**Hand-over note after the visit: drum thickness sander with feed belt**

The buyer fits out workshops for guitar makers and instrument-making schools. He wants ten machines a year. No two of his sites are alike, so he adds his own tables, rests and lamps on the spot, at places he picks there, and he doesn't want to drill the machine for them.

**Work**
- Boards up to 550 mm wide and 15 kg, from 2 to 65 mm thick, and as short as 250 mm.
- Thickness even within 0.2 mm across the board, and set in readable steps of 0.1 mm. Going from thick stock to thin must not be a chore.
- Feed adjustable up to 2.5 m/min.
- His customers buy abrasive cloth as 76 mm strip on the roll. They want to change it without tools.

**Site**
- Indoor workshop with fine wood dust, a few hours' use a day.
- One 230 V, 16 A single-phase socket. The drives and controls together are to be rated at no more than 1,650 W.
- The site's extractor moves about 800 m³/h through hose of 115 mm bore and 124 mm outside diameter, which arrives along the floor. As little dust as possible may stay on the work or in the room.
- The usual bay is 1,350 mm wide, 1,200 mm deep and 1,400 mm high. The hose and cord to the wall don't count.
- One person must be able to roll the machine out of the bay. It may weigh 140 kg at most.

**Safety**
- Electrical equipment to EN 60204-1. Students will use it, so moving parts must be out of reach in normal work.

**Money**
- He can sell it if it costs us no more than €6,000 to build. He won't pay for tooling up front.

Processes and suppliers are open.

**Design reasoning**

## What the board does to the machine

A 1.5 kW motor at 1,420 rpm gives 1,500 / 148.7 = 10 N m. At a drum radius of 63.5 mm that is 157 N against the board. I take 230 N of downward force from the drum, 470 N from the rollers that hold the board down, and 150 N for the heaviest board. The bed therefore carries 850 N, and it may hardly bend: 0.2 mm is the whole allowance across the width.

## The bed moves, the head stays

Either the head or the bed can rise. A rising head changes the distance to the drum motor. The belt centres are 458 mm, and 63 mm of travel is far beyond what a V-belt takes up, so the head would have to carry the 15.5 kg motor as well. I fix the head and lift the conveyor. Its price is a cable loop for the feed motor and a flexible hose to the lower hood.

A motor in line with the drum would save the belt. With the drum shaft cut to 400 mm from the middle, its 50 mm shaft and 283 mm body end at 733 mm. The main hose reaches 636 mm on the other side, which makes 1,369 mm in a 1,350 mm bay. The motor goes low on the lower beam instead and drives 1:1 by a cogged belt on 100 mm pulleys. The abrasive runs at 9.4 m/s.

## A frame that the buyer can bolt to

A welded frame needs a fixture, machining after welding, and paint. In 40 × 40 × 3 steel tube it weighs 3.4 kg/m, against about 0.95 kg/m for 30 × 30 slotted aluminium profile. At ten a year and €6,000, sawn 6063 profile wins, and its open slots take the buyer's tables and lamps anywhere. Posts, head beam and lower beam are 60 × 60. Braces at 52 degrees steady the posts, and laser-cut plates tie the joints.

Two arms reach back from the head beam to the drum. When the outer pressure roller loses the board, 118 N goes from each arm 246 mm out, and an arm alone springs 0.06 mm at the drum (I = 56,000 mm⁴). The head beam's twist would add to that, so the 5 mm end guards are bolted to arms and posts and work as ties.

## Keeping 550 mm flat

A 5 mm plate alone can't carry the load between the side members. Two solid 20 × 49 mm bars lie under it, one on each side of the drum's line, milled on top and dowelled to the members. A 550 mm board puts 425 N on the middle of each 720 mm span, and they sag 425 × (8 × 720³ − 4 × 720 × 550² + 550³) / (384 × 69,000 × 196,000) = 0.19 mm. The drum is no problem: its 125 mm tube with a 4.5 mm wall bends 0.004 mm under 230 N.

## Two screws and two ball rails

Four corner screws would hold the bed level without guides, but all four must be linked and set. I use two Tr16 × 4 screws and guide the bed on a size 15 ball rail at each post. The drum's line lies 240 mm from the screws, so 850 N makes 204 N m. Half of that over carriages 130 mm apart is 785 N on each from the work alone, against a rating of 11.4 kN.

Bed (estimated at 450 N) and sanding load make 1,300 N. At 35% thread efficiency the screws need 1,300 × 0.004 / (2π × 0.35) = 2.4 N m. The 2.5:1 reduction through belt and bevel gears leaves 0.95 N m before gear losses, and the size 23 stepper holds 1.9 N m. The lift is rated at 1,200 N, with 1,900 N for short spells, so it may raise the bed under a full cut only briefly. The thread's slope of 0.09 is under the friction of about 0.16 that goes with 35% efficiency, so the bed should stay up without a brake. But the motor is off at rest, and a well-greased thread can come near 0.1. If the bed creeps while the drum runs, the motor must stay energised or get a brake; this is to be tested.

By hand alone, 63 mm would take 39 turns of 1.6 mm. The motor does the long way, and a handwheel on the same drive does the last tenths. Its dial has 32 marks of 0.05 mm. The wheel idles until it is pushed in, so it can't strike a hand under power.

At full lift speed the cross shaft turns four times a second, and open bevel gears would draw in a student's finger. Each gear bracket therefore has a cover of folded 1.5 mm sheet in front and on top. A longer one, screwed under the head beam, shuts in the shaft between the brackets. It has no top where the lift's belt rises.

## Holding and feeding short boards

Rubber-covered rollers stand 100 mm before and behind the drum. A 250 mm board reaches the second before it leaves the first. They hang 1 mm below the drum on springs of about 118 N.

The 24 V gear motor gives 10 N m at 30 rpm. A 13:25 chain makes that 15.6 rpm, or 3 m/min, and about 18 N m after losses, which is 600 N at the belt. With friction of 0.3 under the belt the need is 157 + 0.3 × 850 = 412 N.

## Changing the strip

The cloth is wound on in a helix about 3.3 m long. With two fixed clips, a stretch of 0.5% would leave 17 mm slack on a spinning drum. One clip therefore sits on a sprung ring inside the drum's end, which draws in 22 mm. Both clips open with a thumb. A hinged door faces the operator, and its coded switch drops the drum's contactor.

## Two places where dust escapes

The drum throws dust back toward the operator, and some leaves on the board. One hood sits over the drum, with a baffle that makes it draw from the throwing side. A second hangs under the conveyor's nose. A fan from a 522 × 26 mm slot to a round neck is awkward in sheet, so each hood is two sand-cast A356 halves. All four castings come from one wooden pattern, the only tooling apart from drill jigs. In the 115 mm hose 800 m³/h runs at 21 m/s.

## Making and buying at ten a year

Nearly everything else is sawn, laser cut, folded, turned or milled. Motors, housed bearings, screws, rails, gears, pulleys, castors and enclosures are bought.

## Power and cables

Apart from the drum motor, its cord and the mains cord, all 230 V parts sit in a die-cast box with a lockable main switch. The control box holds nothing above 24 V. The emergency stop cuts the 24 V to both small drives and to the contactor coil, so all three drives lose power. After a power cut the drum stays off until it is started again.

## Assembly and service

Slot nuts go into their profile before it is mounted. Base, posts and braces come first, then ball rails, drum motor and carriages. The conveyor is built on one side member and lowered between the carriages. The head is built on the bench with the balanced drum and lowered over the lift screws. Drives, guards, hoods and cables follow, and a coupling in the cross shaft is slipped to set the bed parallel before the shaft's cover goes on. The feed belt is laced, so it is changed in place.

## Check against the brief

- **Width, thickness, length:** met. The drum is 636 mm long, the powered gap runs from 1.8 to 74 mm (0.8 to 75 by hand), and the rollers are 200 mm apart.
- **15 kg board:** met; it is in the 850 N, which stresses the bed beams to about 6 N/mm², against a yield of 240.
- **Even within 0.2 mm:** to be tested. The bed beams alone sag 0.19 mm, about 0.12 mm of it within the board's width. If the rest of the machine adds more than 0.08 mm, they must be made wider.
- **0.1 mm steps:** met, with 0.05 mm marks.
- **Thick to thin without a chore:** met. With the drum at rest the lift covers 63 mm in about 8 s, at its rated 8 mm/s.
- **Feed 2.5 m/min:** met, at 3. At a board's ends only one roller presses, and 0.3 × (235 + 230) = 140 N of grip is less than the drum's full 157 N. Heavy cuts may slip there, and the drum can then throw the board back at the operator. Before release, kickback fingers must hang across the infeed and jam a board that runs back. Only 19 mm are free between the infeed roller and the door, so their place has to be worked out.
- **Strip change without tools:** met in layout; handling to be tested.
- **Supply:** met. 1,500 W at the motor shaft plus a 108 W supply is 1,608 W rated. The drum motor takes in more than it gives at the shaft, but its 9.5 A and the supply's 2 A at most stay inside the 16 A. The starting surge on the site's fuse is to be tested.
- **Dust:** the hose fits. The hood necks have only 66 mm bore and run at about 32 m/s, so the flow is to be tested. Before that, the pressure loss has to be worked out against the extractor's fan curve, which the buyer still has to give.
- **Bay:** to be checked with the infeed and outfeed guards on. Without them the machine fits, at about 1,220 × 1,060 × 1,270 mm, and leaves 140 mm of depth for both.
- **Mass:** estimated at 110 to 126 kg, to be weighed. It rolls on four 80 kg castors with brakes; moving it alone is to be tested.
- **Bolting on without drilling:** met by the slots. Where a profile's ends are shut, he needs swing-in nuts for slot 8.
- **Fine dust, a few hours a day:** to be tested. The shafts' ball bearings are sealed, but the lift screws run open, and the bevel gears' covers aren't dust-tight.
- **EN 60204-1:** to be tested.
- **Moving parts out of reach:** missed. V-belt and chain are shut in, and the drum is covered above and at its ends. But with the bed low, a hand fits through the boards' opening and can reach the drum. Infeed and outfeed must be guarded so that no hand reaches the running drum; with the bed set for 65 mm stock this has to be tested. The guards' shape has to be worked out within the depth that the bay leaves. Fixed covers shut in the bevel gears and the cross shaft. The lift screws turn in the open and need bellows, whose closed length has to be worked out. The lift's belt runs open, and so does most of the handwheel's belt. Both need fixed covers too. How these leave room to tighten the belts, and pass the 3 mm between the handwheel's belt and the top beams, has to be worked out. The drum has no brake and coasts after the door opens, and only the door's own weight keeps it shut. A lock must hold the door until the drum stands still, and how it senses that has to be worked out. Without these guards, bellows, belt covers and lock the machine isn't released. The model still lacks the infeed and outfeed guards, the bellows, the covers for the two belts, the lock and the kickback fingers.
- **€6,000, and no tooling charge:** not costed; parts and hours have to be priced before release. Sawn profile, bought drives and the single pattern serve it; the pattern has to be paid for out of the price.

design.py (build123d, millimetres) builds the pieces and their assembly, and ends with product, the parts list, where each made piece names the folder of its shop programs. Its other words: bodies: what moves as one, the first standing still; joins: how the copies of a body hold; joints: a tree, each at 0 in the pose drawn; stops: copies that meet at the end of a range; couples: gears, screws, belts and cables; followers: pushed along until they touch; springs: their two ends; cables: drawn only; order: each copy with the way it comes from, and how far; show: about six seconds of the product at work; slings: cloth or cord fast to two bodies; carries: the load of its use; yearly: how many are made in a year; spec: the ratings, loads, sizes and flows of such a product; drives: what moves each axis; tools: tool points with their payload; unit: two parts of one bought reducer or screw. Part 1 of 6:

FILE: design.py
"""Drum sander on a T-slot frame: fixed head, feed belt on a powered lift, two dust hoods.

X runs along the feed (the nose is at -X, the operator stands at +X), -Y is the right side, X = 0 is the middle of the posts.
"""
import math
from contextlib import contextmanager
from functools import cache

from build123d import *


X, Y, Z = Vector(1, 0, 0), Vector(0, 1, 0), Vector(0, 0, 1)
SIDES = RIGHT, LEFT = -1, 1
UP = (Align.CENTER, Align.CENTER, Align.MIN)
DOWN = (Align.CENTER, Align.CENTER, Align.MAX)
CORNER = (Align.MIN, Align.MIN)
PITCH = {3: 0.5, 4: 0.7, 5: 0.8, 6: 1, 8: 1.25, 10: 1.5}  # ISO metric coarse
TAP_DRILL = {3: 2.5, 4: 3.3, 5: 4.2, 6: 5, 8: 6.8, 10: 8.5}
CLEAR = {3: 3.4, 4: 4.5, 5: 5.5, 6: 6.6, 8: 9, 10: 11}
LEAD_IN = 0.5  # chamfer on seats and shaft ends

# ---- T-slot profile, series 30, slot 8
CELL = 30
HALF = CELL / 2
SLOT = [(4.1, 15), (4.1, 12.9), (8.25, 12.9), (8.25, 9.8), (4.45, 6)]  # half a slot, from the cell's middle
VOID = [(12.8, 15), (12.8, 10), (8.45, 10), (4.45, 6)]  # half the hollow between two cells
CORNER_VOID = (9.9, 13.3)
LIP = HALF - SLOT[1][1]
PROFILE_R = 2
CORE_THREAD = 18  # depth of M8 in a core

# ---- Frame
WIDTH = 1000
OUTSIDE = WIDTH / 2
RAIL_Y = OUTSIDE - HALF
RAIL_FRONT, RAIL_L = -455, 980
CASTOR_H, CASTOR_D, CASTOR_W, CASTOR_TRAIL = 122, 100, 32, 30
CASTOR_X = (-300, 388)
CASTOR_PLATE = (100, 50, 12)
CASTOR_SCREWS = 40
RAIL_Z = CASTOR_H + CASTOR_PLATE[2]  # underside
BEAM_Z = RAIL_Z + CELL  # underside of the lower beam
POST_Z, POST_L = BEAM_Z + 2 * CELL, 620
POST_Y = OUTSIDE - 2 * CELL
POST_TOP = POST_Z + POST_L
UPRIGHT_L = 280
BRACE_SLOPE = 52
BRACE_FOOT = (-409, 374)  # where the middle of the front and the rear brace meets the rail
BRACE_L = [(abs(x) - CELL) / math.cos(math.radians(BRACE_SLOPE)) for x in BRACE_FOOT]
PLATE_T, PLATE_R = 4, 3
FOOT_ON_RAIL, FOOT_ON_BRACE = (30, 65), (42, 80)  # screws, from where the two middles cross
APEX_Z, APEX_ON_BRACE, APEX_RIM = 635, 45, 14
CROSS_BAR_AT = 353  # up the front braces
ANGLE_LEG, ANGLE_W = 30, 26
GUSSET_LEG, GUSSET_W, GUSSET_SCREW = 60, 28, 35

# ---- Head
HEAD_X, HEAD_Z = -2 * CELL, POST_TOP - CELL  # middle of the head beam
ARM_Y = 365
ARM_FRONT, ARM_REAR = {RIGHT: -235, LEFT: -145}, 255
ARM_TOP = POST_TOP + CELL
BRIDGE_FROM, BRIDGE_SCREWS = -295, 200
TOP_BEAM_X = (27, 225)
TOP_BEAM_L = 2 * (ARM_Y + CELL)
TOP = ARM_TOP + CELL
HOOD_POST_Y, HOOD_POST_L = 34, 164

# ---- Drum
UCP = dict(high=36.5, long=140, wide=38, bolts=105, foot=15, hub=34.5, body=27, bore=25, seat=52, ring=34.1, short=14.3, rim=33.7, grub=5, turns=(80, -160))  # UCP205
INSERT_W = 17
DRUM_X, DRUM_Z = 116, POST_TOP - UCP["high"]
DRUM_D, DRUM_BORE, DRUM_L = 125, 116, 636
ABRASIVE_T, TAIL_W, TAIL_SLOT = 1, 22, (3, 22.5)  # the strip's tails go in through a slot at each end
DISC_SEAT, DISC_PLAY, DISC_DEPTH = 119, 0.05, {RIGHT: 46, LEFT: 66}  # the discs are bonded in with retaining compound
DISC_T, DISC_HUB, DISC_HUB_OUT, DISC_SET_SCREW = 14, 45, 16, 7  # the last two from the tube's end
BALANCE_HOLES = (47, 4, 80)  # radius, count, first angle; the finished drum is balanced to G6.3 with M8 grub screws in them
TAIL_PIN, TAIL_PIN_OUT, DOWEL_GRIP = 8, 29, 0.02
TAIL_PINS = [(43, -10), (36, 22)]  # the clip pinches the tail on the first; a finger rests on the second while the thumb opens it
TAIL_PIN_L, BALANCE_PIN_L, BALANCE_PIN_OUT = 35, 50, 31.5  # two longer pins stand opposite, and balance these and the clip
CLIP_T, CLIP_R, CLIP_W, CLIP_FOOT, CLIP_LEG, CLIP_SCREWS = 0.8, 3.2, 20, 12, 20, (10, 4.5)
CLIP_TAB, CLIP_FLARE, CLIP_TURN = 12, 25, 33  # the tab leads the tail in; the turn is from the tube's slot
CLIP_PRELOAD, CLIP_BITE = 8, 0.3  # free, the leaf leans 8 degrees (3.3) into its pin: it pinches with 65 N, and bites that far into the cloth
TAKE_UP, TAKE_UP_T, TAKE_UP_D, TAKE_UP_PLAY = (-6, 22), 6, 110, 0.2  # the strip's trailing end, at the left, is on a sprung ring: 28 degrees draw in 22
TAKE_UP_SCREWS, TAKE_UP_SCREW_L, TAKE_UP_HUB = (45, 2, 140), 20, 50
TAKE_UP_BUSH_D, TAKE_UP_FLANGE, TAKE_UP_END_PLAY = 49, (55, 1.5), 0.5  # the ring turns dry on a floating acetal bush
TAKE_UP_WIRE, TAKE_UP_COIL, TAKE_UP_PITCH, TAKE_UP_LEG, TAKE_UP_PRELOAD = 3, 56, 3.4, 36, 75  # after friction it pulls with 40 N wound up, and 26 N run out
SHOULDER_SCREW = dict(d=8, thread=11, head=13, high=5.5, key=4)  # ISO 7379, M6
DRUM_SHAFT_D, PULLEY_SEAT = UCP["bore"], 24
DRUM_SHAFT_Y, PULLEY_SHOULDER = (-400, 447), 413
DISC_KEY_Y, PULLEY_KEY_Y = 312, 430
KEY_DEPTH = {6: 3.5, 8: 4}  # DIN 6885
DRUM_KEYS = [(-DISC_KEY_Y, 40, DRUM_SHAFT_D), (DISC_KEY_Y, 40, DRUM_SHAFT_D), (PULLEY_KEY_Y, 25, PULLEY_SEAT)]  # place, length, seat

# ---- Drum housing
COVER_T, COVER_X, COVER_HALF, COVER_SCREWS = 2, (-54, 78), 362, (-41, 54)
COVER_TOP = ARM_TOP + PLATE_T + COVER_T  # it stands on packers, 8 clear of the drum at the edges of its slot
BAFFLE_HALF, BAFFLE_LEG = 333, 30  # it shuts the front of the drum, so that the hood draws from the rear, where the dust is thrown
END_GUARD_T, END_GUARD_FOOT, END_GUARD_SCREWS, END_GUARD_SPACER = 5, 722, (15, 160, 226), (16, 6.4, 10)  # the end guards also tie the arms to the posts
END_GUARD_Y = POST_Y - CELL - END_GUARD_T
END_GUARD_FRONT, END_GUARD_NOSE, END_GUARD_HOLE = [(-CELL, 760), (5, 760), (25, END_GUARD_FOOT)], (298, 755), 32
DOOR_Z, DOOR_LIP, DOOR_PIVOT, DOOR_PLAY = (754, 872), 10, (268, 764), 1  # its lower edge clears the thickest board; it drops open, and its weight keeps it shut
DOOR_EAR, DOOR_SHOULDER, DOOR_SCREW_L, DOOR_PIVOT_HOLE = (22, 18), 28, 10, 6.2
DOOR_SWITCH, DOOR_SWITCH_Y, DOOR_SWITCH_SCREWS, DOOR_SWITCH_RISE, DOOR_MAGNET_Z = (36, 26, 13), 290, 22, 3, 855

# ---- Drum drive
V_PULLEY_D, V_PULLEY_W, V_PULLEY_HUB, V_PULLEY_L, V_SET_SCREW = 100, 20, 50, 32, 6
V_BELT_W, V_BELT_H, V_BELT_OVER, V_BELT_LENGTH = 13, 8, 3.3, 1230  # section AX
V_BELT_C = (V_BELT_LENGTH - math.pi * V_PULLEY_D) / 2
V_BELT_Y = PULLEY_SHOULDER + V_PULLEY_W / 2
MOTOR = dict(high=90, across=140, along=125, first=56, foot=11, shaft=50, d=174, long=283, top=134, box=98)  # IEC 90L B3
MOTOR_Y, MOTOR_Z = 402, DRUM_Z - V_BELT_C
MOTOR_TRAVEL, JACK_STUD_L, JACK_STUD_OVER = (-10, 20), 90, 10  # down to tighten the belt, up to fit it; the studs go with the motor
DRUM_CORD_Z = 445
MOTOR_FEET = [(DRUM_X + s * MOTOR["across"] / 2, MOTOR_Y - MOTOR["first"] - k * MOTOR["along"]) for s in SIDES for k in (0, 1)]
MOTOR_PLATE = [(-CELL, 205), (200, 205), (200, 360), (32, 360), (32, 349), (-CELL, 349)]
MOTOR_PLATE_T, MOTOR_PLATE_SCREWS, MOTOR_PLATE_WINDOW = 12, (220, 332), (110, 80)
GUARD_T, GUARD_DEPTH, GUARD_LEG = 1.5, 45, 43
BELT_GUARD_X, BELT_GUARD_Z, BELT_GUARD_SCREWS, BELT_GUARD_POST = (CELL, 180), (277, 870), (330, 470), (DRUM_X, 737)
GUARD_BACK_FOOT, GUARD_BACK_TAB, GUARD_BACK_SCREWS, GUARD_BACK_SLOT, GUARD_NUT_Y = 281, (5, 296), (320, 500, 708), 34, 440

# ---- Pressure rollers
PRESS_X = (DRUM_X - 100, DRUM_X + 100)
PRESS_D, PRESS_HALF, PRESS_JOURNAL, PRESS_FLOAT = 40, 335, 12, 6
PRESS_Z = DRUM_Z - DRUM_D / 2 - ABRASIVE_T - 1 + PRESS_D / 2  # they hang 1 under the drum, so that a board meets them at 22 degrees
HANGER_T, HANGER_W, HANGER_EARS, HANGER_EAR_T, HANGER_SCREWS, HANGER_FLOOR = 20, 32, 64, 8, 26, 4
HANGER_H = POST_TOP - PRESS_Z  # above the roller's axis
SLIDER, SLIDER_PLAY, SLIDER_R, SLIDER_FLANGE = 18, 0.2, 4, (26, 4)
SPRING_WIRE, SPRING_D, SPRING_COILS, SPRING_FREE, SPRING_L = 1.8, 12, 12, 57, 45  # 118 N each on a board, so that the belt drives it without slip
RUN = 0.04  # play of a shaft in a bronze bush
END_PLAY = 0.3
SEAT_GRIP, SHAFT_GRIP = 0.02, 0.01  # of ball bearings: housings N7, shafts k5

# ---- Conveyor
BELT_TOP, BELT_T, BELT_W = 700, 2.5, 686
ROLLER_D, ROLLER_BORE, ROLLER_L = 60, 56, 696
ROLLER_Z = BELT_TOP - BELT_T - ROLLER_D / 2
NOSE_X, FEED_X = -388, 380
PLUG_SEAT, PLUG_GRIP, PLUG_L, PLUG_FLANGE = 57, 0.08, 18, 2
BED_T, BED_X, BED_HALF = 5, (-352, 345), 376
BED_SCREWS = [-260 + 125 * k for k in range(5)]
MEMBER_T, MEMBER_H, MEMBER_X = 16, 70, (-362, 440)
MEMBER_TOP = BELT_TOP - BELT_T - BED_T
MEMBER_Y = BED_HALF - MEMBER_T / 2
RIB_X, RIB_Z = (-310, -200, 290), MEMBER_TOP - HALF
BED_BEAM, BED_BEAM_X, BED_BEAM_SCREWS = (20, 49), (60, 172), (12, 38)  # solid bars, milled on top and dowelled, keep the bed flat under the drum
BED_BEAM_DOWEL, BED_BEAM_DOWEL_AT, BED_PULL_DOWN = (6, 24), 25, [150 * k for k in range(-2, 3)]
FEED_CLIP_X = 205
NOSE_BEARING = (20, 42, 12, 27)  # 6004: bore, outside, width, inner ring
CUP_LIP, CUP_LIP_D = 4, 36
NOSE_END_PLAY = 1  # at each shoulder, so that the cups go home without clamping the bearings
NOSE_SHAFT_D, NOSE_SHAFT_HALF, NOSE_FLATS, NOSE_FLAT_FROM = 24, 385, 14, 356
NOSE_SHOULDER = ROLLER_L / 2 + PLUG_FLANGE - CUP_LIP - NOSE_BEARING[2] - NOSE_END_PLAY
STUD_L, STUD_IN = 70, 20
UCFL = dict(long=113, wide=60, bolts=90, foot=12, hub=25.5, middle=15, bore=20, seat=47, ring=31, short=12.7, rim=28.2, grub=4.8, turns=(-100, 20))  # UCFL204
JOURNAL_END = {RIGHT: 412, LEFT: 450}
HOOD_BAR_X, HOOD_BAR_Z = -277, MEMBER_TOP - MEMBER_H - HALF
HOOD_PLATE, HOOD_PLATE_SCREWS = (100, 99, 6), 18

# ---- Feed drive
CHAIN_PITCH, CHAIN_LINKS, CHAIN_ROLLER, CHAIN_H, CHAIN_TEETH = 9.525, 48, 6.35, 8.26, (13, 25)  # 06B-1
CHAIN_R = [CHAIN_PITCH / 2 / math.sin(math.pi / n) for n in CHAIN_TEETH]
CHAIN_Y = 427
SPROCKET_T, SPROCKET_L, SPROCKET_SET_SCREW = 5.3, 25, 12.5
FEED_KEY_Y, FEED_KEY_L = 437, 20
GEAR_MOTOR = dict(d=56, box=61.5, can=52, can_long=92, shaft=12, flat=5, out=32, boss=32, circle=44)
GEAR_MOTOR_Y, GEAR_MOTOR_Z = 411, 575
CHAIN_CASE = [(232, 540), (320, 540), (445, 620), (445, 718), (345, 718), (232, 655)]  # the motor's plate is its back, the guard its lid
FEED_PLATE_T, FEED_PLATE_HOLE, FEED_PLATE_SLIDE = 5, 28, 6
FEED_SPACERS, FEED_SPACER_D = [(245, 640), (285, 645), (430, 634)], 16
CHAIN_GUARD_POSTS = [(243, 553), (312, 680), (433, 706)]

# ---- Lift
GAP = DRUM_Z - DRUM_D / 2 - ABRASIVE_T - BELT_TOP
GAP_RANGE = (0.8, 75)
LIFT_RANGE = (GAP - GAP_RANGE[1], round(GAP - GAP_RANGE[0], 1))
SCREW_X, SCREW_Y, SCREW_D, SCREW_LEAD, SCREW_FOOT = -124, 425, 16, 4, 468  # Tr16 x 4
NUT_D, NUT_L, NUT_FLANGE, NUT_FLANGE_T, NUT_CIRCLE = 28, 44, 48, 12, 38
CARRIAGE_T, CARRIAGE_X, CARRIAGE_Z = 10, (-178, 33), (512, 690)
CARRIAGE_SCREWS = [(x, z) for x in (-167, -50) for z in (657, RIB_Z)]
CARRIAGE_FACE = BED_HALF + CARRIAGE_T
BLOCK_X, BLOCK_Y, BLOCK_T, BLOCK_Z = (-32, 64), (CARRIAGE_FACE - SCREW_Y, 33), 25, (527.5, 667.5)
BLOCK_SCREWS = (-23, 27)
PILLARS, PILLAR_D, PILLAR_THREAD = [(48, -21), (48, 23)], 16, 16
PILLAR_L = BLOCK_Z[1] - BLOCK_Z[0] - BLOCK_T
GUIDE_RAIL = dict(wide=15, high=15, waist=11, pitch=60, head=7.5, sink=5.3)  # profile rail 15
GUIDE_BLOCK = dict(high=24, gap=4.3, wide=47, body=32, flange=8.9, long=61.4, steel=39.4, holes=(30, 38))
GUIDE_X, GUIDE_RAIL_Z, GUIDE_RAIL_L, GUIDE_Z = -HALF, 605, 280, (535, 665)
STOP_D, COLLAR_L, STOP_PIN_L = 32, 12, 30
STOP_Z = (BLOCK_Z[1] - BLOCK_T / 2 + NUT_L - NUT_FLANGE_T + LIFT_RANGE[1], BLOCK_Z[0] - BLOCK_T / 2 + LIFT_RANGE[0] - COLLAR_L)  # undersides
LIMIT_SWITCH, LIMIT_SWITCH_FOOT, LIMIT_SWITCH_SCREWS = (18, 18, 28), (46, 14, 3), 34  # on the left post
LIMIT_Z = (BLOCK_Z[1] + BLOCK_T / 2 + LIFT_RANGE[1] - 1, BLOCK_Z[0] - BLOCK_T / 2 + LIFT_RANGE[0] + 1)  # they see the left blocks 1 before the collars are met
SHAFT_D, SHAFT_Z = 12, HEAD_Z  # the cross shaft
SHAFT_JOINT, SHAFT_GAP, SHAFT_END = -280, 4, 472  # a new lift belt goes in through the gap
COUPLING_D, COUPLING_L, COUPLING_SCREWS = 24, 30, 8
BEVEL_MODULE, BEVEL_TEETH, BEVEL_FACE = 1.25, (20, 40), 8
PINION_BACK, PINION_HUB, PINION_PIN = 34, 20, 30.5  # from the apex
WHEEL_BACK, WHEEL_HUB, WHEEL_PIN = 26, 24, 21
SCREW_BEARING = (10, 30, 9, 16.5)  # 6200: its bore is under the 11.5 core of the thread
SCREW_SHOULDER, SCREW_TOP = SHAFT_Z - WHEEL_BACK - SCREW_BEARING[2], SHAFT_Z - 11
BUSH_D, BUSH_GRIP, BUSH_L, BUSH_FLANGE, BUSH_FLANGE_T = 18, 0.03, 12, 24, 3
BRACKET_X, BRACKET_Z, BRACKET_CHEEK, BRACKET_HOLE = (-29, HEAD_X - CELL - SCREW_X), (-42, 26), 11, 25
BRACKET_IN = PINION_BACK + BUSH_FLANGE_T
BRACKET_SCREWS = [(s * (BRACKET_IN + BRACKET_CHEEK / 2), z) for s in SIDES for z in (-HALF, HALF)]
GEAR_COVER_HALF, GEAR_COVER_LAP, GEAR_COVER_EAR = BRACKET_IN - 0.5, 6, 16  # it fits between the heads of the bracket's screws; its ears lie on the cheeks
GEAR_COVER_SCREWS = [s * (BRACKET_IN + BRACKET_CHEEK / 2) for s in SIDES]
SHAFT_COVER_X, SHAFT_COVER_HALF, SHAFT_COVER_END = (-162, HEAD_X - CELL + 2), 376, -300  # its top ends short of the lift belt
SHAFT_COVER_SCREWS, SHAFT_COVER_TAB = (-280, 0, 280), (30, 24, -65)  # tabs under the head beam: length, width, end
T5, T5_W = 5, 10  # timing belts: pitch and width
T5_PULLEY_L, T5_HUB_L, T5_FLANGE_T = 21, 6, 1.5
T5_MIDDLE = (T5_PULLEY_L + T5_HUB_L) / 2
LIFT_TEETH, LIFT_BELT_TEETH, HAND_BELT_TEETH = (16, 20), 66, 223
STEPPER = dict(side=56.4, long=76, holes=47.14, pilot=38.1, shaft=8, flat=3.5, out=50, front=5, rear=14)  # NEMA 23
STEPPER_Y, STEPPER_Z = -330, 920
MOUNT_T, MOUNT_R, MOUNT_W, MOUNT_FOOT, MOUNT_SCREWS = 6, 9, 60, (96, 50), 38  # its screws stand beside the motor, so that it slides to tighten the belt
LIFT_PULLEY_Y = STEPPER_Y + MOUNT_T + 1
HAND_PULLEY_Y = LIFT_PULLEY_Y + T5_PULLEY_L
HANDWHEEL_D, HANDWHEEL_RIM, HANDWHEEL_BOSS, HANDWHEEL_Y = 110, 14, (32, 22), -342  # it idles on its hub until it is pushed in; fingers have 25 all round it
HANDWHEEL_HUB, HANDWHEEL_SLEEVE, HANDWHEEL_ENDS, HANDWHEEL_PIN, HAND_SEAT = 24, 20, (-17, 24), 18, 10  # from the wheel's middle
HAND_BRACKET, HAND_BRACKET_SLOT = (160, 32, 2 * (STEPPER_Z - TOP)), (17, 9)
HAND_GUARD_DEPTH, HAND_GUARD_POSTS, HAND_GUARD_FLOOR, HAND_GUARD_NOTCH = 30, (-115, -35), -76, 7  # from the wheel's axis
DIAL_D, DIAL_TICKS, INDEX_DEPTH = 32, 32, 0.3  # a tick is 0.05 of lift
SCALE_T, SCALE_W, SCALE_MARGIN, SCALE_SCREW, TICK_L, TICK = 2, 28, 22, 14, (5, 8, 12), (0.2, 0.3)
POINTER_T, POINTER_W, POINTER_Z, POINTER_REACH, POINTER_SCREWS = 2, 9, 645, 49, (-35, -55)  # the gap is read at its top edge

# ---- Dust hoods
HOOD_WALL = 5
HOOD_ROWS = [(0, 266, 18), (12, 266, 18), (186, 31, 29)]  # from the mouth: distance, half width, half thickness
HOOD_ROOM = [(-1, 261, 13), (9, 261, 13), (179, 31.6, 23.5)]
NECK_D, NECK_END, NECK_CONE = 76, 245, (135, 175, 24)  # the cone: from, to, first radius
HOOD_FLANGE, HOOD_FLANGE_T = [(264, 12), (273, 22), (36, 197)], 5
HOOD_SCREWS = [(s * (251 - 66 * k), 31 + 49 * k) for s in SIDES for k in range(4)]
BOSS_T, BOSS_RIM, BOSS_HOLES = 34, 11, [(-45, 73), (45, 73), (0, 147)]
HOOD_PAD = (97, 17, 80, 25)  # width, from, to, height
HOOD_DRAFT, HOOD_FILLET = 2, 2
UPPER_HOOD = Vector(DRUM_X, 7, 882)  # middle of the mouth
LOWER_HOOD, LOWER_HOOD_TILT = Vector(-398, 0, 623), 18
GASKET_T, GASKET_RIM = 3, 12
HOOD_BRACKET_T = 3
UPPER_BRACKET, UPPER_BRACKET_LEG, UPPER_BRACKET_SCREWS = [(-6, 58), (60, 58), (60, 79), (9, 162), (-6, 162)], 49, (69, 97, 125)
LOWER_BRACKET_W, LOWER_BRACKET_SCREWS = 120, 30

# ---- Ducts
DUCT_WALL = 4
ELBOW_D, ELBOW_R, ELBOW_SOCKET, ELBOW_TAIL = 80, 72, (87, 40), 40
SEAL_BORE, SEAL_WALL, SEAL_L, SEAL_SEAT = 74.4, 4, 43, 82  # a rubber sleeve is stretched on the cast neck; the elbow pushes on and squeezes it by a quarter
ELBOW_Z = UPPER_HOOD.Z + NECK_END + 3
HOSE_D, HOSE_PITCH, HOSE_RIB, HOSE_IN = 124, 22, 4, 30
SOCKET_D = 134
REDUCER = (15, 23, 62)  # lengths of the small socket, the cone and the large socket
REDUCER_Y = UPPER_HOOD.Y - ELBOW_R - ELBOW_TAIL
WYE_X, WYE_Z, WYE_Y, WYE_D, WYE_SOCKETS = -230, 240, (200, 490), 126, (54, 37)
BRANCH_Y, BRANCH_L, BRANCH_WAY = 420, 210, Vector(-0.555, -0.707, -0.438).normalized()
BRANCH_D, BRANCH_PITCH, BRANCH_RIB = 84, 9, 2.5
SUPPORT_Y, SUPPORT_FRONT = (262, 445), -250
BAND_W, BAND_T, BAND_SQUEEZE = 12, 0.8, 0.3
MAIN_HOSE = [(104, -258, 1178), (92, -320, 1118), (83, -379, 1051), (79, -431, 982), (88, -499, 876), (83, -549, 749), (57, -572, 641),
             (8, -574, 530), (-51, -552, 416), (-116, -508, 312), (-162, -422, 232), (-195, -290, 163), (-215, -190, 149), (-225, -28, 167), (-230, 100, 214)]
BRANCH_HOSE = [(-388, 232, 119), (-447, 134, 100), (-476, 58, 148), (-486, 22, 219), (-492, 4, 303)]
OUTLET_HOSE = [(-252, 585, 212), (-350, 720, 140), (-470, 860, 80), (-570, 1020, 63)]

# ---- Bar clamp on the conveyor's right side; outlines from its bar and the bed's top
CLAMP_X, CLAMP_Y, CLAMP_TURN = -284, -414, -28
CLAMP_BAR, CLAMP_BAR_Z, CLAMP_T = (5, 16), (-140, 258), 22
CLAMP_PAD, CLAMP_SQUEEZE = (33, 67, 18), 0.3
CLAMP_GRIP = [(36, 18), (64, 18), (61, 36), (36, 70), (33, 98), (-22, 98), (-28, 82), (-95, 84), (-109, 70), (-106, 10), (-92, 12), (-60, 40), (18, 40)]
CLAMP_JAW = [(-13, -143), (14, -143), (40, -135), (67, -120), (67, -105), (36, -105), (30, -117), (-13, -117)]

# ---- Control box, for 24 V only; its own x is the machine's Y, its z the machine's X. The ribbed lid comes off toward the nose, with the chassis on it.
BOX, BOX_WALL, BOX_R, BOX_POST, LID_T = (210, 138, 108), 3, 5, (12, 24), 12
BOX_RIB, BOX_SPINE, BOX_RING, BOX_SINK = (5, 2), 38, 22, (8, 3)
BOX_AT = Vector(-150, 382, 949)
BOX_FOOT_Z, BOX_FOOT_SCREW, BOX_FOOT_BOLTS = (LID_T + 2, 140), 128, (42, 88)
BOX_SCREWS = [(u * 97, v * 61) for u in SIDES for v in SIDES]
GLANDS = [(LEFT, -36, 32), (LEFT, -36, 59), (LEFT, -36, 86), (RIGHT, -50, 60), (LEFT, -9, 59)]  # wall, y, z
CHASSIS, CHASSIS_Z, CHASSIS_SCREWS = (180, 100, 3), 10, [(-31, -37), (43, -37)]  # all inside the box
BOARD, BOARD_AT, BOARD_SCREWS, BOARD_POST = (66, 90, 1.6), (54, 0), (58, 82), 8
BOARD_PLUGS = {"supply": (-25, -27), "switch": (-25, -11), "dial": (-25, 3), "driver": (-25, 17), "current": (-25, 30), "motor": (17, 12), "top": (28, 26), "bottom": (28, 10)}
POWER_PITCH, PANEL_PITCH = 3.96, 2  # JST VH, JST PH
POWER_WAYS = {"supply": 2, "motor": 3}  # the motor's third way is empty: it keys that plug against the supply's
POWER_PEG, POWER_PEG_AT = 1.45, (-3.4, -1.5)  # hole for the peg of a shrouded JST VH header, from its pin 1
CONTROLS = {"Emergency stop": (-72, 30), "Start button": (-25, 30), "Stop button": (20, 30), "Lift switch": (-72, -18), "Speed dial": (20, -18)}
CONTROL_HOLE = 22.3

# ---- Mains box, die-cast, on the left end guard; places are from the middle of its underside
MAINS_BOX, MAINS_WALL, MAINS_LID_T = (240, 160, 90), 2.2, 6
MAINS_AT = Vector(305, POST_Y - CELL + END_GUARD_SPACER[2] + MAINS_BOX[1] / 2, 787)
MAINS_BOLTS = [(x, z) for x in (206, 246) for z in (804, 860)]  # the machine's X and Z
MAINS_SCREWS = [(u * 112, v * 72) for u in SIDES for v in SIDES]
MAINS_GLANDS = [(48, 58), (-30, 22), (-18, 62), (15, 62), (15, 30)]  # y and z in its front wall
MAIN_SWITCH, MAIN_SWITCH_PLATE, MAIN_SWITCH_AT = (43, 30), 48, (44, 58)  # in its rear wall, toward the operator
MAINS_CHASSIS, MAINS_CHASSIS_Z, MAINS_CHASSIS_SCREWS = (208, 144, 3), 7, [(-96, -65), (96, 64), (-68, 64), (-20, 32)]
SUPPLY, SUPPLY_AT, SUPPLY_SCREWS = (129, 97, 30), (38, -22), (105, 77)
MODULES = {  # size, place, turn, terminals, rows of terminals; the driver is in the control box
    "Stepper driver": ((86, 55, 20), (-36, -3), 0, 10, 1),
    "Contactor": ((100, 45, 62), (-53, -10), -90, 8, 2),
    "Current transformer": ((22, 12, 24), (-93, -30), 90, 2, 1),
    "Motor fuses": ((48, 28, 22), (50, 54), 180, 4, 2),
    "Supply fuses": ((30, 24, 22), (-12, 54), 180, 4, 2),
    "Earth bar": ((54, 10, 12), (-90, 31), 90, 6, 1),
}
LUG = (12, 2.5)
EARTH_TAG_T, EARTH_TAG_L = 0.8, 14
FRAME_EARTH = Vector(HALF, OUTSIDE, 730)  # on the left upright
PLUG_AT = Vector(330, 640, 19.75)
MAINS_CORD_D, LINK_CORD_D, MOTOR_CORD_D = 9, 8, 5
CORD_CLIP_W, CORD_CLIP_T, CORD_CLIP_SCREW = 14, 1.5, 14


def centres(pitch, links, teeth, radii):
    """The distance between two wheels that a belt or chain of so many pitches needs."""
    c = pitch * (links - sum(teeth) / 2) / 2
    for _ in range(8):
        a = math.asin((radii[0] - radii[1]) / c)
        c = pitch * (links - sum(teeth) / 2 - (teeth[0] - teeth[1]) * a / math.pi) / 2 / math.cos(a)
    return c


def t5_radius(teeth):
    return teeth * T5 / 2 / math.pi


CHAIN_C = centres(CHAIN_PITCH, CHAIN_LINKS, CHAIN_TEETH, CHAIN_R)
GEAR_MOTOR_X = FEED_X - math.sqrt(CHAIN_C ** 2 - (ROLLER_Z - GEAR_MOTOR_Z) ** 2)
LIFT_BELT_C = centres(T5, LIFT_BELT_TEETH, LIFT_TEETH, [t5_radius(n) for n in LIFT_TEETH])
STEPPER_X = SCREW_X - math.sqrt(LIFT_BELT_C ** 2 - (STEPPER_Z - SHAFT_Z) ** 2)
HAND_BELT_C = T5 * (HAND_BELT_TEETH - LIFT_TEETH[0]) / 2
HAND_X = STEPPER_X + HAND_BELT_C


# ======== Features that many pieces share

def at(point, z=Z, x=None):
    return Plane(origin=point, z_dir=z, x_dir=x).location


def polar(radius, count, start=0):
    return [(radius * math.cos(a), radius * math.sin(a)) for a in (math.radians(start + 360 * k / count) for k in range(count))]


def grid(across, along):
    return [(u * across / 2, v * along / 2) for u in SIDES for v in SIDES]


def plain(d, depth, along, points, sink=0):
    return [dict(at=tuple(p), along=tuple(along), d=d, depth=depth, countersink=sink) for p in points]


def tapped(size, depth, along, points):
    """A thread of that depth; the drill goes three pitches further."""
    return [dict(hole, tap=size, tap_depth=depth) for hole in plain(TAP_DRILL[size], depth + 3 * PITCH[size], along, points)]


def tapped_through(size, thickness, along, points):
    return tapped(size, thickness + 2 * PITCH[size], along, points)


def reamed(d, depth, along, points):
    return [dict(hole, ream=d) for hole in plain(round(d - 0.2, 1), depth, along, points, round(d + 2 * LEAD_IN, 1))]


def holes(table):
    """Drills a table of holes into the piece that is being built."""
    for hole in table:
        r, depth = hole.get("ream", hole["d"]) / 2, hole["depth"]
        with Locations(at(hole["at"], hole["along"])):
            Cylinder(r, depth, align=UP, mode=Mode.SUBTRACT)
            if "tap" in hole:
                Cylinder(hole["tap"] / 2, hole["tap_depth"], align=UP, mode=Mode.SUBTRACT)
            if hole["countersink"]:
                Cone(hole["countersink"] / 2, r, hole["countersink"] / 2 - r, align=UP, mode=Mode.SUBTRACT)


def half_section(outline):
    """The sketch that a turned piece is revolved from; the outline's points are (diameter, z)."""
    with BuildSketch(Plane.XZ) as section:
        Polygon(*[(d / 2, z) for d, z in outline], align=None)
    return section.sketch


def ring_outline(d, bore, length, edge=LEAD_IN):
    c = 2 * edge
    return [(bore + c, 0), (d - c, 0), (d, edge), (d, length - edge), (d - c, length), (bore + c, length), (bore, length - edge), (bore, edge)]


def rod_outline(d, z0, z1, edge=LEAD_IN):
    return [(0, z0), (d - 2 * edge, z0), (d, z0 + edge), (d, z1 - edge), (d - 2 * edge, z1), (0, z1)]


def fold(start, end, leg, t, r, angle=90):
    """A flange that is folded up from a sheet on z = 0, which lies to the left of start-end. Its plane is the leg's outside, with y up the leg."""
    start, end, a = Vector(start), Vector(end), math.radians(angle)
    along = (end - start).normalized()
    out = along.cross(Z)
    normal = out * math.sin(a) - Z * math.cos(a)
    plane = Plane(origin=start + Z * (t + r) + normal * (t + r), x_dir=along, z_dir=normal)
    return dict(start=start, end=end, out=out, leg=leg, t=t, r=r, angle=angle, plane=plane)


def flange(f):
    along, width = f["plane"].x_dir, (f["end"] - f["start"]).length
    with BuildPart() as bent:
        with BuildSketch(Plane(origin=f["start"], x_dir=along, z_dir=-f["out"])):
            Rectangle(width, f["t"], align=(Align.MIN, Align.MAX))
        revolve(axis=Axis(f["start"] + Z * (f["t"] + f["r"]), -along), revolution_arc=f["angle"])
        with BuildSketch(f["plane"]):
            Rectangle(width, f["leg"], align=CORNER)
        extrude(amount=-f["t"])
    return bent.part


def on_leg(f):
    """The place of a fold that is made on the leg of another."""
    return at(f["plane"].origin, -f["plane"].z_dir, -f["plane"].x_dir)


def inset(outline, distance):
    """The corners of a convex outline that runs anticlockwise, with its sides moved in."""
    points = [Vector(p) for p in outline]
    normals = [Z.cross(q - p).normalized() for p, q in zip(points, points[1:] + points[:1])]
    return [p + (m + n) * (distance / (1 + m.dot(n))) for p, m, n in zip(points, normals[-1:] + normals, normals)]


def pan(outline, legs, relief=0):
    """The floor's corners and the flanges of a guard with that outer outline; a leg of 0 is left off. A flange stops short of each corner by the relief."""
    floor = inset(outline, 2 * GUARD_T)
    sides = [(p + (q - p).normalized() * relief, q - (q - p).normalized() * relief) for p, q in zip(floor, floor[1:] + floor[:1])]
    return floor, [fold(p, q, leg, GUARD_T, GUARD_T) for (p, q), leg in zip(sides, legs) if leg]


def cells(nx, ny):
    return [((i - (nx - 1) / 2) * CELL, (j - (ny - 1) / 2) * CELL) for i in range(nx) for j in range(ny)]


@cache
def profile_section(nx, ny):
    """T-slot profile of nx by ny cells: a slot in each outer face of a cell, and a core for M8."""
    both = lambda half: half + [(-u, v) for u, v in half[::-1]]
    square = lambda a, b: [(a, a), (b, a), (b, b), (a, b)]
    with BuildSketch() as section:
        RectangleRounded(nx * CELL, ny * CELL, PROFILE_R)
        for x, y in cells(nx, ny):
            outer = [(x + u * CELL, y + v * CELL) not in cells(nx, ny) for u, v in ((0, 1), (-1, 0), (0, -1), (1, 0))]
            for k in range(4):
                with Locations(Pos(x, y) * Rot(0, 0, 90 * k)):
                    Polygon(*both(SLOT if outer[k] else VOID)[::-1], align=None, mode=Mode.SUBTRACT)
                    if outer[k] == outer[k - 1]:
                        Polygon(*square(*CORNER_VOID if outer[k] else (SLOT[-1][1], HALF)), align=None, mode=Mode.SUBTRACT)
        with Locations(*cells(nx, ny)):
            Circle(TAP_DRILL[8] / 2, mode=Mode.SUBTRACT)
    return section.sketch


def cores(nx, ny, length):
    """M8 in every core, at both ends."""
    return tapped(8, CORE_THREAD, Z, [(x, y, 0) for x, y in cells(nx, ny)]) + tapped(8, CORE_THREAD, -Z, [(x, y, length) for x, y in cells(nx, ny)])


def across(nx, ny, places):
    """Holes for M6 through each row of slots, at these places along the profile."""
    return plain(CLEAR[6], ny * CELL + 1, -Y, [(x, ny * HALF, z) for x, _ in cells(nx, 1) for z in places])


# ======== Frame and head: sawn profiles

ARM_SLOTS = (ARM_Y - HALF, ARM_Y + HALF)
HEAD_SLOTS = (HEAD_Z - HALF, HEAD_Z + HALF)
HEAD_SCREWS = [s * y for s in SIDES for y in (*ARM_SLOTS, BRIDGE_SCREWS)]
SUPPORT_L = CELL - SUPPORT_FRONT
RIB_L = 2 * (BED_HALF - MEMBER_T)
BRACE_MITRES = (BRACE_SLOPE - 90, BRACE_SLOPE)
PROFILES = {  # cells across, cells high, length, holes
    "Base rail": (1, 1, RAIL_L, []),
    "Lower beam": (2, 2, WIDTH, cores(2, 2, WIDTH)),
    "Post": (2, 2, POST_L, across(2, 2, [z - POST_Z for z in HEAD_SLOTS])),
    "Upright": (2, 1, UPRIGHT_L, across(2, 1, [z - POST_TOP + UPRIGHT_L for z in (APEX_Z, *HEAD_SLOTS)])),
    "Front brace": (1, 1, BRACE_L[0], []),
    "Rear brace": (1, 1, BRACE_L[1], []),
    "Cross bar": (1, 1, WIDTH, []),
    "Duct support": (1, 1, SUPPORT_L, across(1, 1, [x - SUPPORT_FRONT for x in (WYE_X, -HALF, HALF)])),
    "Head beam": (2, 2, WIDTH, cores(2, 2, WIDTH) + across(2, 2, [OUTSIDE + y for y in HEAD_SCREWS])),
    "Right arm": (2, 1, ARM_REAR - ARM_FRONT[RIGHT], []),
    "Left arm": (2, 1, ARM_REAR - ARM_FRONT[LEFT], []),
    "Bridge beam": (3, 1, ARM_Y - CELL - BRIDGE_FROM, []),
    "Top beam": (2, 1, TOP_BEAM_L, across(2, 1, [TOP_BEAM_L / 2 + s * ARM_SLOTS[0] for s in SIDES])),
    "Hood post": (1, 1, HOOD_POST_L, []),
    "Bed rib": (1, 1, RIB_L, cores(1, 1, RIB_L)),
    "Hood bar": (1, 1, 2 * BED_HALF, cores(1, 1, 2 * BED_HALF)),
}


def profile(name):
    nx, ny, length, table = PROFILES[name]
    with BuildPart() as bar:
        extrude(profile_section(nx, ny), amount=length, dir=Z)
        holes(table)
    return bar.part


def brace(name):
    length = PROFILES[name][2]
    with BuildPart() as bar:
        extrude(Pos(0, 0, -CELL) * profile_section(1, 1), amount=length + 2 * CELL, dir=Z)
        split(bisect_by=Plane.XY.rotated((0, -BRACE_MITRES[0], 0)), keep=Keep.TOP)  # stands on the rail
        split(bisect_by=Plane(Pos(0, 0, length) * Rot(0, -BRACE_MITRES[1], 0)), keep=Keep.BOTTOM)  # leans on the upright
    return bar.part


@cache
def make_base_rail():
    return profile("Base rail")


def make_lower_beam():
    return profile("Lower beam")


@cache
def make_post():
    return profile("Post")


@cache
def make_upright():
    return profile("Upright")


@cache
def make_front_brace():
    return brace("Front brace")


@cache
def make_rear_brace():
    return brace("Rear brace")


def make_cross_bar():
    return profile("Cross bar")


@cache
def make_duct_support():
    return profile("Duct support")


def make_head_beam():
    return profile("Head beam")


def make_right_arm():
    return profile("Right arm")


def make_left_arm():
    return profile("Left arm")


def make_bridge_beam():
    return profile("Bridge beam")


@cache
def make_top_beam():
    return profile("Top beam")


def make_hood_post():
    return profile("Hood post")


@cache
def make_bed_rib():
    return profile("Bed rib")


def make_hood_bar():
    return profile("Hood bar")


# ======== Frame: plates and angles

SLOPE = Vector(1, 0).rotate(Axis.Z, BRACE_SLOPE)  # up a brace, in a plate's plane
FOOT_RAIL_HOLES = [Vector(u, 0) for u in FOOT_ON_RAIL]
FOOT_BRACE_HOLES = [SLOPE * u for u in FOOT_ON_BRACE]
APEX_BRACE_HOLES = [(x - math.copysign(SLOPE.X, x) * (length - APEX_ON_BRACE), BEAM_Z + SLOPE.Y * (length - APEX_ON_BRACE) - APEX_Z) for x, length in zip(BRACE_FOOT, BRACE_L)]


@cache
def make_foot_plate():
    edge, end, top = Vector(-SLOPE.Y, SLOPE.X) * HALF, FOOT_ON_RAIL[1] + HALF, SLOPE * (FOOT_ON_BRACE[1] + HALF)
    toe = edge - SLOPE * ((HALF + edge.Y) / SLOPE.Y)
    with BuildPart() as plate:
        with BuildSketch() as outline:
            Polygon(toe, (end, -HALF), (end, HALF), top - edge, top + edge, align=None)
            fillet(outline.vertices(), PLATE_R)
            with Locations(*FOOT_RAIL_HOLES, *FOOT_BRACE_HOLES):
                Circle(CLEAR[6] / 2, mode=Mode.SUBTRACT)
        extrude(amount=PLATE_T)
    return plate.part


@cache
def make_apex_plate():
    points = [*APEX_BRACE_HOLES, (HALF, 0), (-HALF, 0)]
    with BuildPart() as plate:
        with BuildSketch():
            Polygon(*points, align=None)
            offset(amount=APEX_RIM)
            with Locations(*points):
                Circle(CLEAR[6] / 2, mode=Mode.SUBTRACT)
        extrude(amount=PLATE_T)
    return plate.part


@cache
def make_beam_plate():
    with BuildPart() as plate:
        with BuildSketch():
            with Locations((0, -HALF)):
                RectangleRounded(2 * CELL, 3 * CELL, PLATE_R)
            with Locations(*cells(2, 2)):
                Circle(CLEAR[8] / 2, mode=Mode.SUBTRACT)
            with Locations((-HALF, -3 * HALF), (HALF, -3 * HALF)):
                Circle(CLEAR[6] / 2, mode=Mode.SUBTRACT)
        extrude(amount=PLATE_T)
    return plate.part


@cache
def make_head_plate():
    with BuildPart() as plate:
        with BuildSketch():
            RectangleRounded(4 * CELL, 2 * CELL, PLATE_R)
            for x, size in ((-CELL, 8), (CELL, 6)):
                with Locations((x, 0)):
                    with GridLocations(CELL, CELL, 2, 2):
                        Circle(CLEAR[size] / 2, mode=Mode.SUBTRACT)
        extrude(amount=PLATE_T)
    return plate.part


ANGLE_HOLES = plain(CLEAR[6], PLATE_T + 1, Y, [(HALF, 0, 0)]) + plain(CLEAR[6], PLATE_T + 1, X, [(0, HALF, 0)])


@cache
def make_angle():
    with BuildPart() as angle:
        with BuildSketch():
            Rectangle(ANGLE_LEG, PLATE_T, align=CORNER)
            Rectangle(PLATE_T, ANGLE_LEG, align=CORNER)
        extrude(amount=ANGLE_W / 2, both=True)
        holes(ANGLE_HOLES)
    return angle.part


CASTOR_PLATE_HOLES = tapped_through(10, CASTOR_PLATE[2], Z, [(0, 0, 0)]) + plain(CLEAR[6], CASTOR_PLATE[2] + 1, Z, [(s * CASTOR_SCREWS, 0, 0) for s in SIDES])


@cache
def make_castor_plate():
    with BuildPart() as plate:
        Box(*CASTOR_PLATE, align=UP)
        holes(CASTOR_PLATE_HOLES)
    return plate.part


# ======== Drum and its drive

TUBE_ENDS = (-DRUM_L / 2, DRUM_L / 2)


def tube_outline(d, bore, length, seat, depths):
    """A tube with a seat bored in each end."""
    lower, upper = [[(d, length / 2), (seat + 2 * LEAD_IN, length / 2), (seat, length / 2 - LEAD_IN), (seat, length / 2 - depth), (bore, length / 2 - depth)] for depth in depths]
    return upper + [(dia, -z) for dia, z in lower[::-1]]


DRUM_TUBE = tube_outline(DRUM_D, DRUM_BORE, DRUM_L, DISC_SEAT, DISC_DEPTH.values())


def make_drum_tube():
    with BuildPart() as tube:
        revolve(half_section(DRUM_TUBE), Axis.Z)
        with BuildSketch(Plane.YZ):
            with Locations(*[(0, z) for z in TUBE_ENDS]):
                SlotOverall(2 * TAIL_SLOT[1], TAIL_SLOT[0], rotation=90)
        extrude(amount=DRUM_D, mode=Mode.SUBTRACT)
    return tube.part


def turned(points, angle=CLIP_TURN):
    return [Vector(p).rotate(Axis.Z, angle) for p in points]


DISC_D = DISC_SEAT - DISC_PLAY
DISC_L = {s: DISC_DEPTH[s] + DISC_HUB_OUT for s in SIDES}
DISC_KEYWAY = (8, DRUM_SHAFT_D / 2 + 3.3)  # DIN 6885
TAKE_UP_Z = DISC_T + TAKE_UP_SCREW_L - TAKE_UP_END_PLAY - TAKE_UP_T  # the ring's underside
TAKE_UP_SHOULDER = TAKE_UP_Z - TAKE_UP_FLANGE[1]
BALANCE_TURN = {RIGHT: 0, LEFT: TAKE_UP[1]}  # the left holes lie under those of the take-up ring when it rests on its stop
CLIP_SEAT = {RIGHT: DISC_T, LEFT: TAKE_UP_Z + TAKE_UP_T}
CLIP_AT = Vector(TAIL_PINS[0]) + Y * (TAIL_PIN / 2 + ABRASIVE_T - CLIP_BITE + CLIP_T + CLIP_R)
CLIP_HOLES = [Vector(s * CLIP_SCREWS[0] / 2, CLIP_SCREWS[1]) for s in SIDES]
BALANCE_PINS = [(-x, -y) for x, y in TAIL_PINS]


def clip_holes(t):
    """The holes for a clip and its four pins, in a face at that height."""
    pins, screws = turned(TAIL_PINS + BALANCE_PINS), turned([CLIP_AT + p for p in CLIP_HOLES])
    return reamed(TAIL_PIN - DOWEL_GRIP, t + 2, -Z, [p + Z * t for p in pins]) + tapped_through(4, t, -Z, [p + Z * t for p in screws])


DISCS = {s: [(DRUM_SHAFT_D + 1, 0), (DISC_D - 1, 0), (DISC_D, LEAD_IN), (DISC_D, DISC_T), *shoulder, (DISC_HUB, DISC_L[s] - LEAD_IN), (DISC_HUB - 1, DISC_L[s]),
             (DRUM_SHAFT_D + 1, DISC_L[s]), (DRUM_SHAFT_D, DISC_L[s] - LEAD_IN), (DRUM_SHAFT_D, LEAD_IN)]
         for s, shoulder in zip(SIDES, ([(DISC_HUB, DISC_T)], [(TAKE_UP_HUB, DISC_T), (TAKE_UP_HUB, TAKE_UP_SHOULDER), (DISC_HUB, TAKE_UP_SHOULDER)]))}
DISC_HOLES = {s: own + tapped_through(8, DISC_T, -Z, [p + Z * DISC_T for p in turned(polar(*BALANCE_HOLES), BALANCE_TURN[s])])
              + tapped_through(6, DISC_HUB / 2 - DISC_KEYWAY[1], -X, [(DISC_HUB / 2, 0, DISC_DEPTH[s] + DISC_SET_SCREW)])
              for s, own in zip(SIDES, (clip_holes(DISC_T), tapped_through(6, DISC_T, -Z, [(x, y, DISC_T) for x, y in polar(*TAKE_UP_SCREWS)])))}


def drum_disc(s):
    with BuildPart() as disc:
        revolve(half_section(DISCS[s]), Axis.Z)
        Box(DISC_KEYWAY[1], DISC_KEYWAY[0], DISC_L[s], align=(Align.MIN, Align.CENTER, Align.MIN), mode=Mode.SUBTRACT)
        holes(DISC_HOLES[s])
    return disc.part


def make_drum_disc():
    return drum_disc(RIGHT)


def make_take_up_disc():
    return drum_disc(LEFT)


TAKE_UP_BORE = DISC_HUB + TAKE_UP_PLAY
TAKE_UP_BUSH = [(TAKE_UP_BORE + 2 * LEAD_IN, -TAKE_UP_FLANGE[1]), (TAKE_UP_FLANGE[0], -TAKE_UP_FLANGE[1]), (TAKE_UP_FLANGE[0], 0), (TAKE_UP_BUSH_D, 0),
                *ring_outline(TAKE_UP_BUSH_D, TAKE_UP_BORE, TAKE_UP_T)[3:7], (TAKE_UP_BORE, LEAD_IN - TAKE_UP_FLANGE[1])]  # z = 0 is the ring's underside


def make_take_up_bush():
    """Its flange is shut in between the disc's shoulder and the ring."""
    with BuildPart() as bush:
        revolve(half_section(TAKE_UP_BUSH), Axis.Z)
    return bush.part


TAKE_UP_HOLES = clip_holes(TAKE_UP_T) + plain(CLEAR[8], TAKE_UP_T + 1, -Z, [(x, y, TAKE_UP_T) for x, y in polar(*BALANCE_HOLES)])  # the balancing screws pass through

def make_take_up_ring():
    """It turns on its bush on the disc's hub; two shoulder screws keep it on, and are its stops."""
    radius, count, first = TAKE_UP_SCREWS
    slack = math.degrees(TAKE_UP_PLAY / radius)
    with BuildPart() as ring:
        with BuildSketch():
            Circle(TAKE_UP_D / 2)
            Circle((TAKE_UP_BUSH_D + TAKE_UP_PLAY) / 2, mode=Mode.SUBTRACT)
            with PolarLocations(0, count, first):
                SlotArc(CenterArc((0, 0), radius, slack - TAKE_UP[1], TAKE_UP[1] - TAKE_UP[0] - 2 * slack, mode=Mode.PRIVATE), SHOULDER_SCREW["d"] + 2 * TAKE_UP_PLAY, mode=Mode.SUBTRACT)
        extrude(amount=TAKE_UP_T)
        holes(TAKE_UP_HOLES)
    return ring.part


def leg_angle(pin, way):
    """Where a straight leg leaves the take-up spring's coil to bear on a pin."""
    return math.degrees(math.atan2(pin.Y, pin.X) + way * math.acos((TAKE_UP_COIL + TAKE_UP_WIRE + TAIL_PIN) / 2 / pin.length))


COIL_FROM, COIL_TO = leg_angle(Vector(polar(*TAKE_UP_SCREWS)[0]), -1), leg_angle(turned(BALANCE_PINS)[1], 1)  # a shoulder screw, and a balance pin under the ring
COIL_SWEEP = 720 + (COIL_FROM - COIL_TO) % 360
COIL_RISE = TAKE_UP_PITCH * COIL_SWEEP / 360
COIL_TIPS = [Vector(TAKE_UP_COIL / 2, way * TAKE_UP_LEG, z).rotate(Axis.Z, angle) for way, angle, z in ((1, COIL_FROM, 0), (-1, COIL_TO, COIL_RISE))]
COIL_Z = DISC_T + TAKE_UP_WIRE / 2


def make_take_up_spring():
    with BuildPart() as spring:  # its close coils are drawn as a ring
        with Locations((0, 0, COIL_RISE / 2)):
            Cylinder((TAKE_UP_COIL + TAKE_UP_WIRE) / 2, COIL_RISE + TAKE_UP_WIRE)
        Hole((TAKE_UP_COIL - TAKE_UP_WIRE) / 2, 2 * COIL_RISE + TAKE_UP_WIRE)
        for tip, way, angle in zip(COIL_TIPS, (-1, 1), (COIL_FROM, COIL_TO)):
            with Locations(at(tip, (Y * way).rotate(Axis.Z, angle))):
                Cylinder(TAKE_UP_WIRE / 2 - 0.01, TAKE_UP_LEG, align=UP)
    return spring.part


DRUM_SHAFT = rod_outline(DRUM_SHAFT_D, DRUM_SHAFT_Y[0], PULLEY_SHOULDER)[:3] + [(DRUM_SHAFT_D, PULLEY_SHOULDER), (PULLEY_SEAT, PULLEY_SHOULDER)] + rod_outline(PULLEY_SEAT, 0, DRUM_SHAFT_Y[1])[3:]


def keyway(width, length, seat, z):
    """The pocket of a parallel key in the +x side of a shaft."""
    with BuildPart() as pocket:
        with BuildSketch(Plane.YZ.offset(seat / 2 - KEY_DEPTH[width])):
            with Locations((0, z)):
                SlotOverall(length, width, rotation=90)
        extrude(amount=width)
    return pocket.part


def make_drum_shaft():
    with BuildPart() as shaft:
        revolve(half_section(DRUM_SHAFT), Axis.Z)
        for z, length, seat in DRUM_KEYS:
            add(keyway(8, length, seat, z), mode=Mode.SUBTRACT)
    return shaft.part


CLIP_FOLD = fold((-CLIP_W / 2, 0), (CLIP_W / 2, 0), CLIP_LEG, CLIP_T, CLIP_R)
CLIP_KNEE = fold((0, CLIP_LEG), (-CLIP_W, CLIP_LEG), CLIP_TAB, CLIP_T, CLIP_R, CLIP_FLARE)


@cache
def make_abrasive_clip():
    with BuildPart() as clip:
        with BuildSketch():
            Rectangle(CLIP_W, CLIP_FOOT, align=(Align.CENTER, Align.MIN))
            with Locations(*CLIP_HOLES):
                Circle(CLEAR[4] / 2, mode=Mode.SUBTRACT)
        extrude(amount=CLIP_T)
        add(flange(CLIP_FOLD))
        with Locations(on_leg(CLIP_FOLD)):
            add(flange(CLIP_KNEE))
    return clip.part


MOUTH = (2 * HOOD_ROOM[0][1], 2 * HOOD_ROOM[0][2])
COVER_FOLDS = [fold((COVER_X[0], BAFFLE_HALF), (COVER_X[0], -BAFFLE_HALF), BAFFLE_LEG, COVER_T, COVER_T)]


def make_drum_cover():
    with BuildPart() as cover:
        with BuildSketch() as outline:
            with Locations((sum(COVER_X) / 2, 0)):
                Rectangle(COVER_X[1] - COVER_X[0], 2 * COVER_HALF)
            fillet(outline.vertices(), PLATE_R)
            with Locations((0, -UPPER_HOOD.Y)):
                SlotOverall(*MOUTH, rotation=90, mode=Mode.SUBTRACT)
            with Locations(*[(x, s * ARM_SLOTS[0]) for x in COVER_SCREWS for s in SIDES]):
                Circle(CLEAR[6] / 2, mode=Mode.SUBTRACT)
        extrude(amount=COVER_T)
        add(flange(COVER_FOLDS[0]))
    return cover.part


@cache
def make_cover_packer():
    with BuildPart() as packer:
        with BuildSketch():
            with Locations((sum(COVER_X) / 2, 0)):
                RectangleRounded(COVER_X[1] - COVER_X[0], 2 * (COVER_HALF - ARM_SLOTS[0]), PLATE_R)
            with Locations(*[(x, 0) for x in COVER_SCREWS]):
                Circle(CLEAR[6] / 2, mode=Mode.SUBTRACT)
        extrude(amount=PLATE_T)
    return packer.part


DOOR_H, DOOR_HALF, DOOR_WIDE = DOOR_Z[1] - DOOR_Z[0], END_GUARD_Y - DOOR_PLAY - 2 * COVER_T, END_GUARD_Y + END_GUARD_T
DOOR_FOLDS = [fold(start, end, leg, COVER_T, COVER_T) for start, end, leg in (
    ((-DOOR_HALF, 0), (DOOR_HALF, 0), DOOR_LIP), ((DOOR_WIDE, DOOR_H), (-DOOR_WIDE, DOOR_H), DOOR_LIP),
    ((DOOR_HALF, 0), (DOOR_HALF, DOOR_EAR[0]), DOOR_EAR[1]), ((-DOOR_HALF, DOOR_EAR[0]), (-DOOR_HALF, 0), DOOR_EAR[1]))]
DOOR_REST = DOOR_PIVOT[1] + DOOR_PIVOT[0] - ARM_REAR - COVER_T  # the height at which it lies open


def make_drum_door():
    """It closes the head toward the operator, and is pulled down by its upper lip to change the abrasive."""
    with BuildPart() as door:
        with BuildSketch():
            Rectangle(2 * DOOR_HALF, DOOR_H, align=(Align.CENTER, Align.MIN))
            with Locations((0, DOOR_H)):
                Rectangle(2 * DOOR_WIDE, DOOR_H - DOOR_SHOULDER, align=(Align.CENTER, Align.MAX))  # its shoulders meet the end guards, shut and open
            with Locations(*[(DOOR_SWITCH_Y + s * DOOR_SWITCH_SCREWS / 2, DOOR_MAGNET_Z - DOOR_Z[0]) for s in SIDES]):
                Circle(CLEAR[4] / 2, mode=Mode.SUBTRACT)
        extrude(amount=COVER_T)
        add([flange(f) for f in DOOR_FOLDS])
        holes(plain(SHOULDER_SCREW["d"] + 0.2, 2 * DOOR_WIDE, X, [(-DOOR_WIDE, DOOR_PIVOT[1] - DOOR_Z[0], DOOR_PIVOT[0] - ARM_REAR)]))
    return door.part


def on_plate(points):
    return [(x, y, 0) for x, y in points]


CLINCH_NUTS = {5: (8.7, 2, 6.4), 6: (11, 4, 8.7)}  # body's diameter and height, shank
POST_BOLTS = [(x, HEAD_Z + z) for x, z in cells(2, 2)]
END_GUARD_HOLES = {s: plain(CLINCH_NUTS[6][2], END_GUARD_T + 1, Z, on_plate(POST_BOLTS)) + plain(DOOR_PIVOT_HOLE, END_GUARD_T + 1, Z, on_plate([DOOR_PIVOT])) for s in SIDES}
END_GUARD_HOLES[LEFT] += tapped_through(6, END_GUARD_T, Z, on_plate(MAINS_BOLTS)) + tapped_through(4, END_GUARD_T, Z, on_plate([BELT_GUARD_POST]))


def end_guard(s):
    """Its x and y are the machine's X and Z."""
    with BuildPart() as guard:
        with BuildSketch() as outline:
            Polygon(*END_GUARD_FRONT, (ARM_REAR, END_GUARD_FOOT), END_GUARD_NOSE, (END_GUARD_NOSE[0], DOOR_REST), (ARM_REAR, DOOR_REST), (ARM_REAR, ARM_TOP), (-CELL, ARM_TOP), align=None)
            fillet(outline.vertices(), PLATE_R)
            with Locations(*[(x, POST_TOP + HALF) for x in END_GUARD_SCREWS]):
                Circle(CLEAR[6] / 2, mode=Mode.SUBTRACT)
            if s == LEFT:
                with Locations((DRUM_X, DRUM_Z)):
                    Circle(END_GUARD_HOLE / 2, mode=Mode.SUBTRACT)
        extrude(amount=END_GUARD_T)
        holes(END_GUARD_HOLES[s])
    return guard.part


def make_end_guard():
    return end_guard(RIGHT)


def make_drive_end_guard():
    return end_guard(LEFT)


MOTOR_PLATE_BOLTS = [(x, y) for x in (-HALF, HALF) for y in MOTOR_PLATE_SCREWS]
MOTOR_PLATE_HOLES = plain(CLEAR[8], MOTOR_PLATE_T + 1, Z, on_plate(MOTOR_FEET)) + plain(CLEAR[6], MOTOR_PLATE_T + 1, Z, on_plate(MOTOR_PLATE_BOLTS))


def make_motor_plate():
    with BuildPart() as plate:
        with BuildSketch() as outline:
            Polygon(*MOTOR_PLATE, align=None)
            fillet(outline.vertices(), PLATE_R)
            with Locations((DRUM_X, MOTOR_Y - MOTOR["first"] - MOTOR["along"] / 2)):
                RectangleRounded(*MOTOR_PLATE_WINDOW, 15, mode=Mode.SUBTRACT)
        extrude(amount=MOTOR_PLATE_T)
        holes(MOTOR_PLATE_HOLES)
    return plate.part


BELT_GUARD_Y = POST_Y - CELL + GUARD_DEPTH + GUARD_T  # its outside
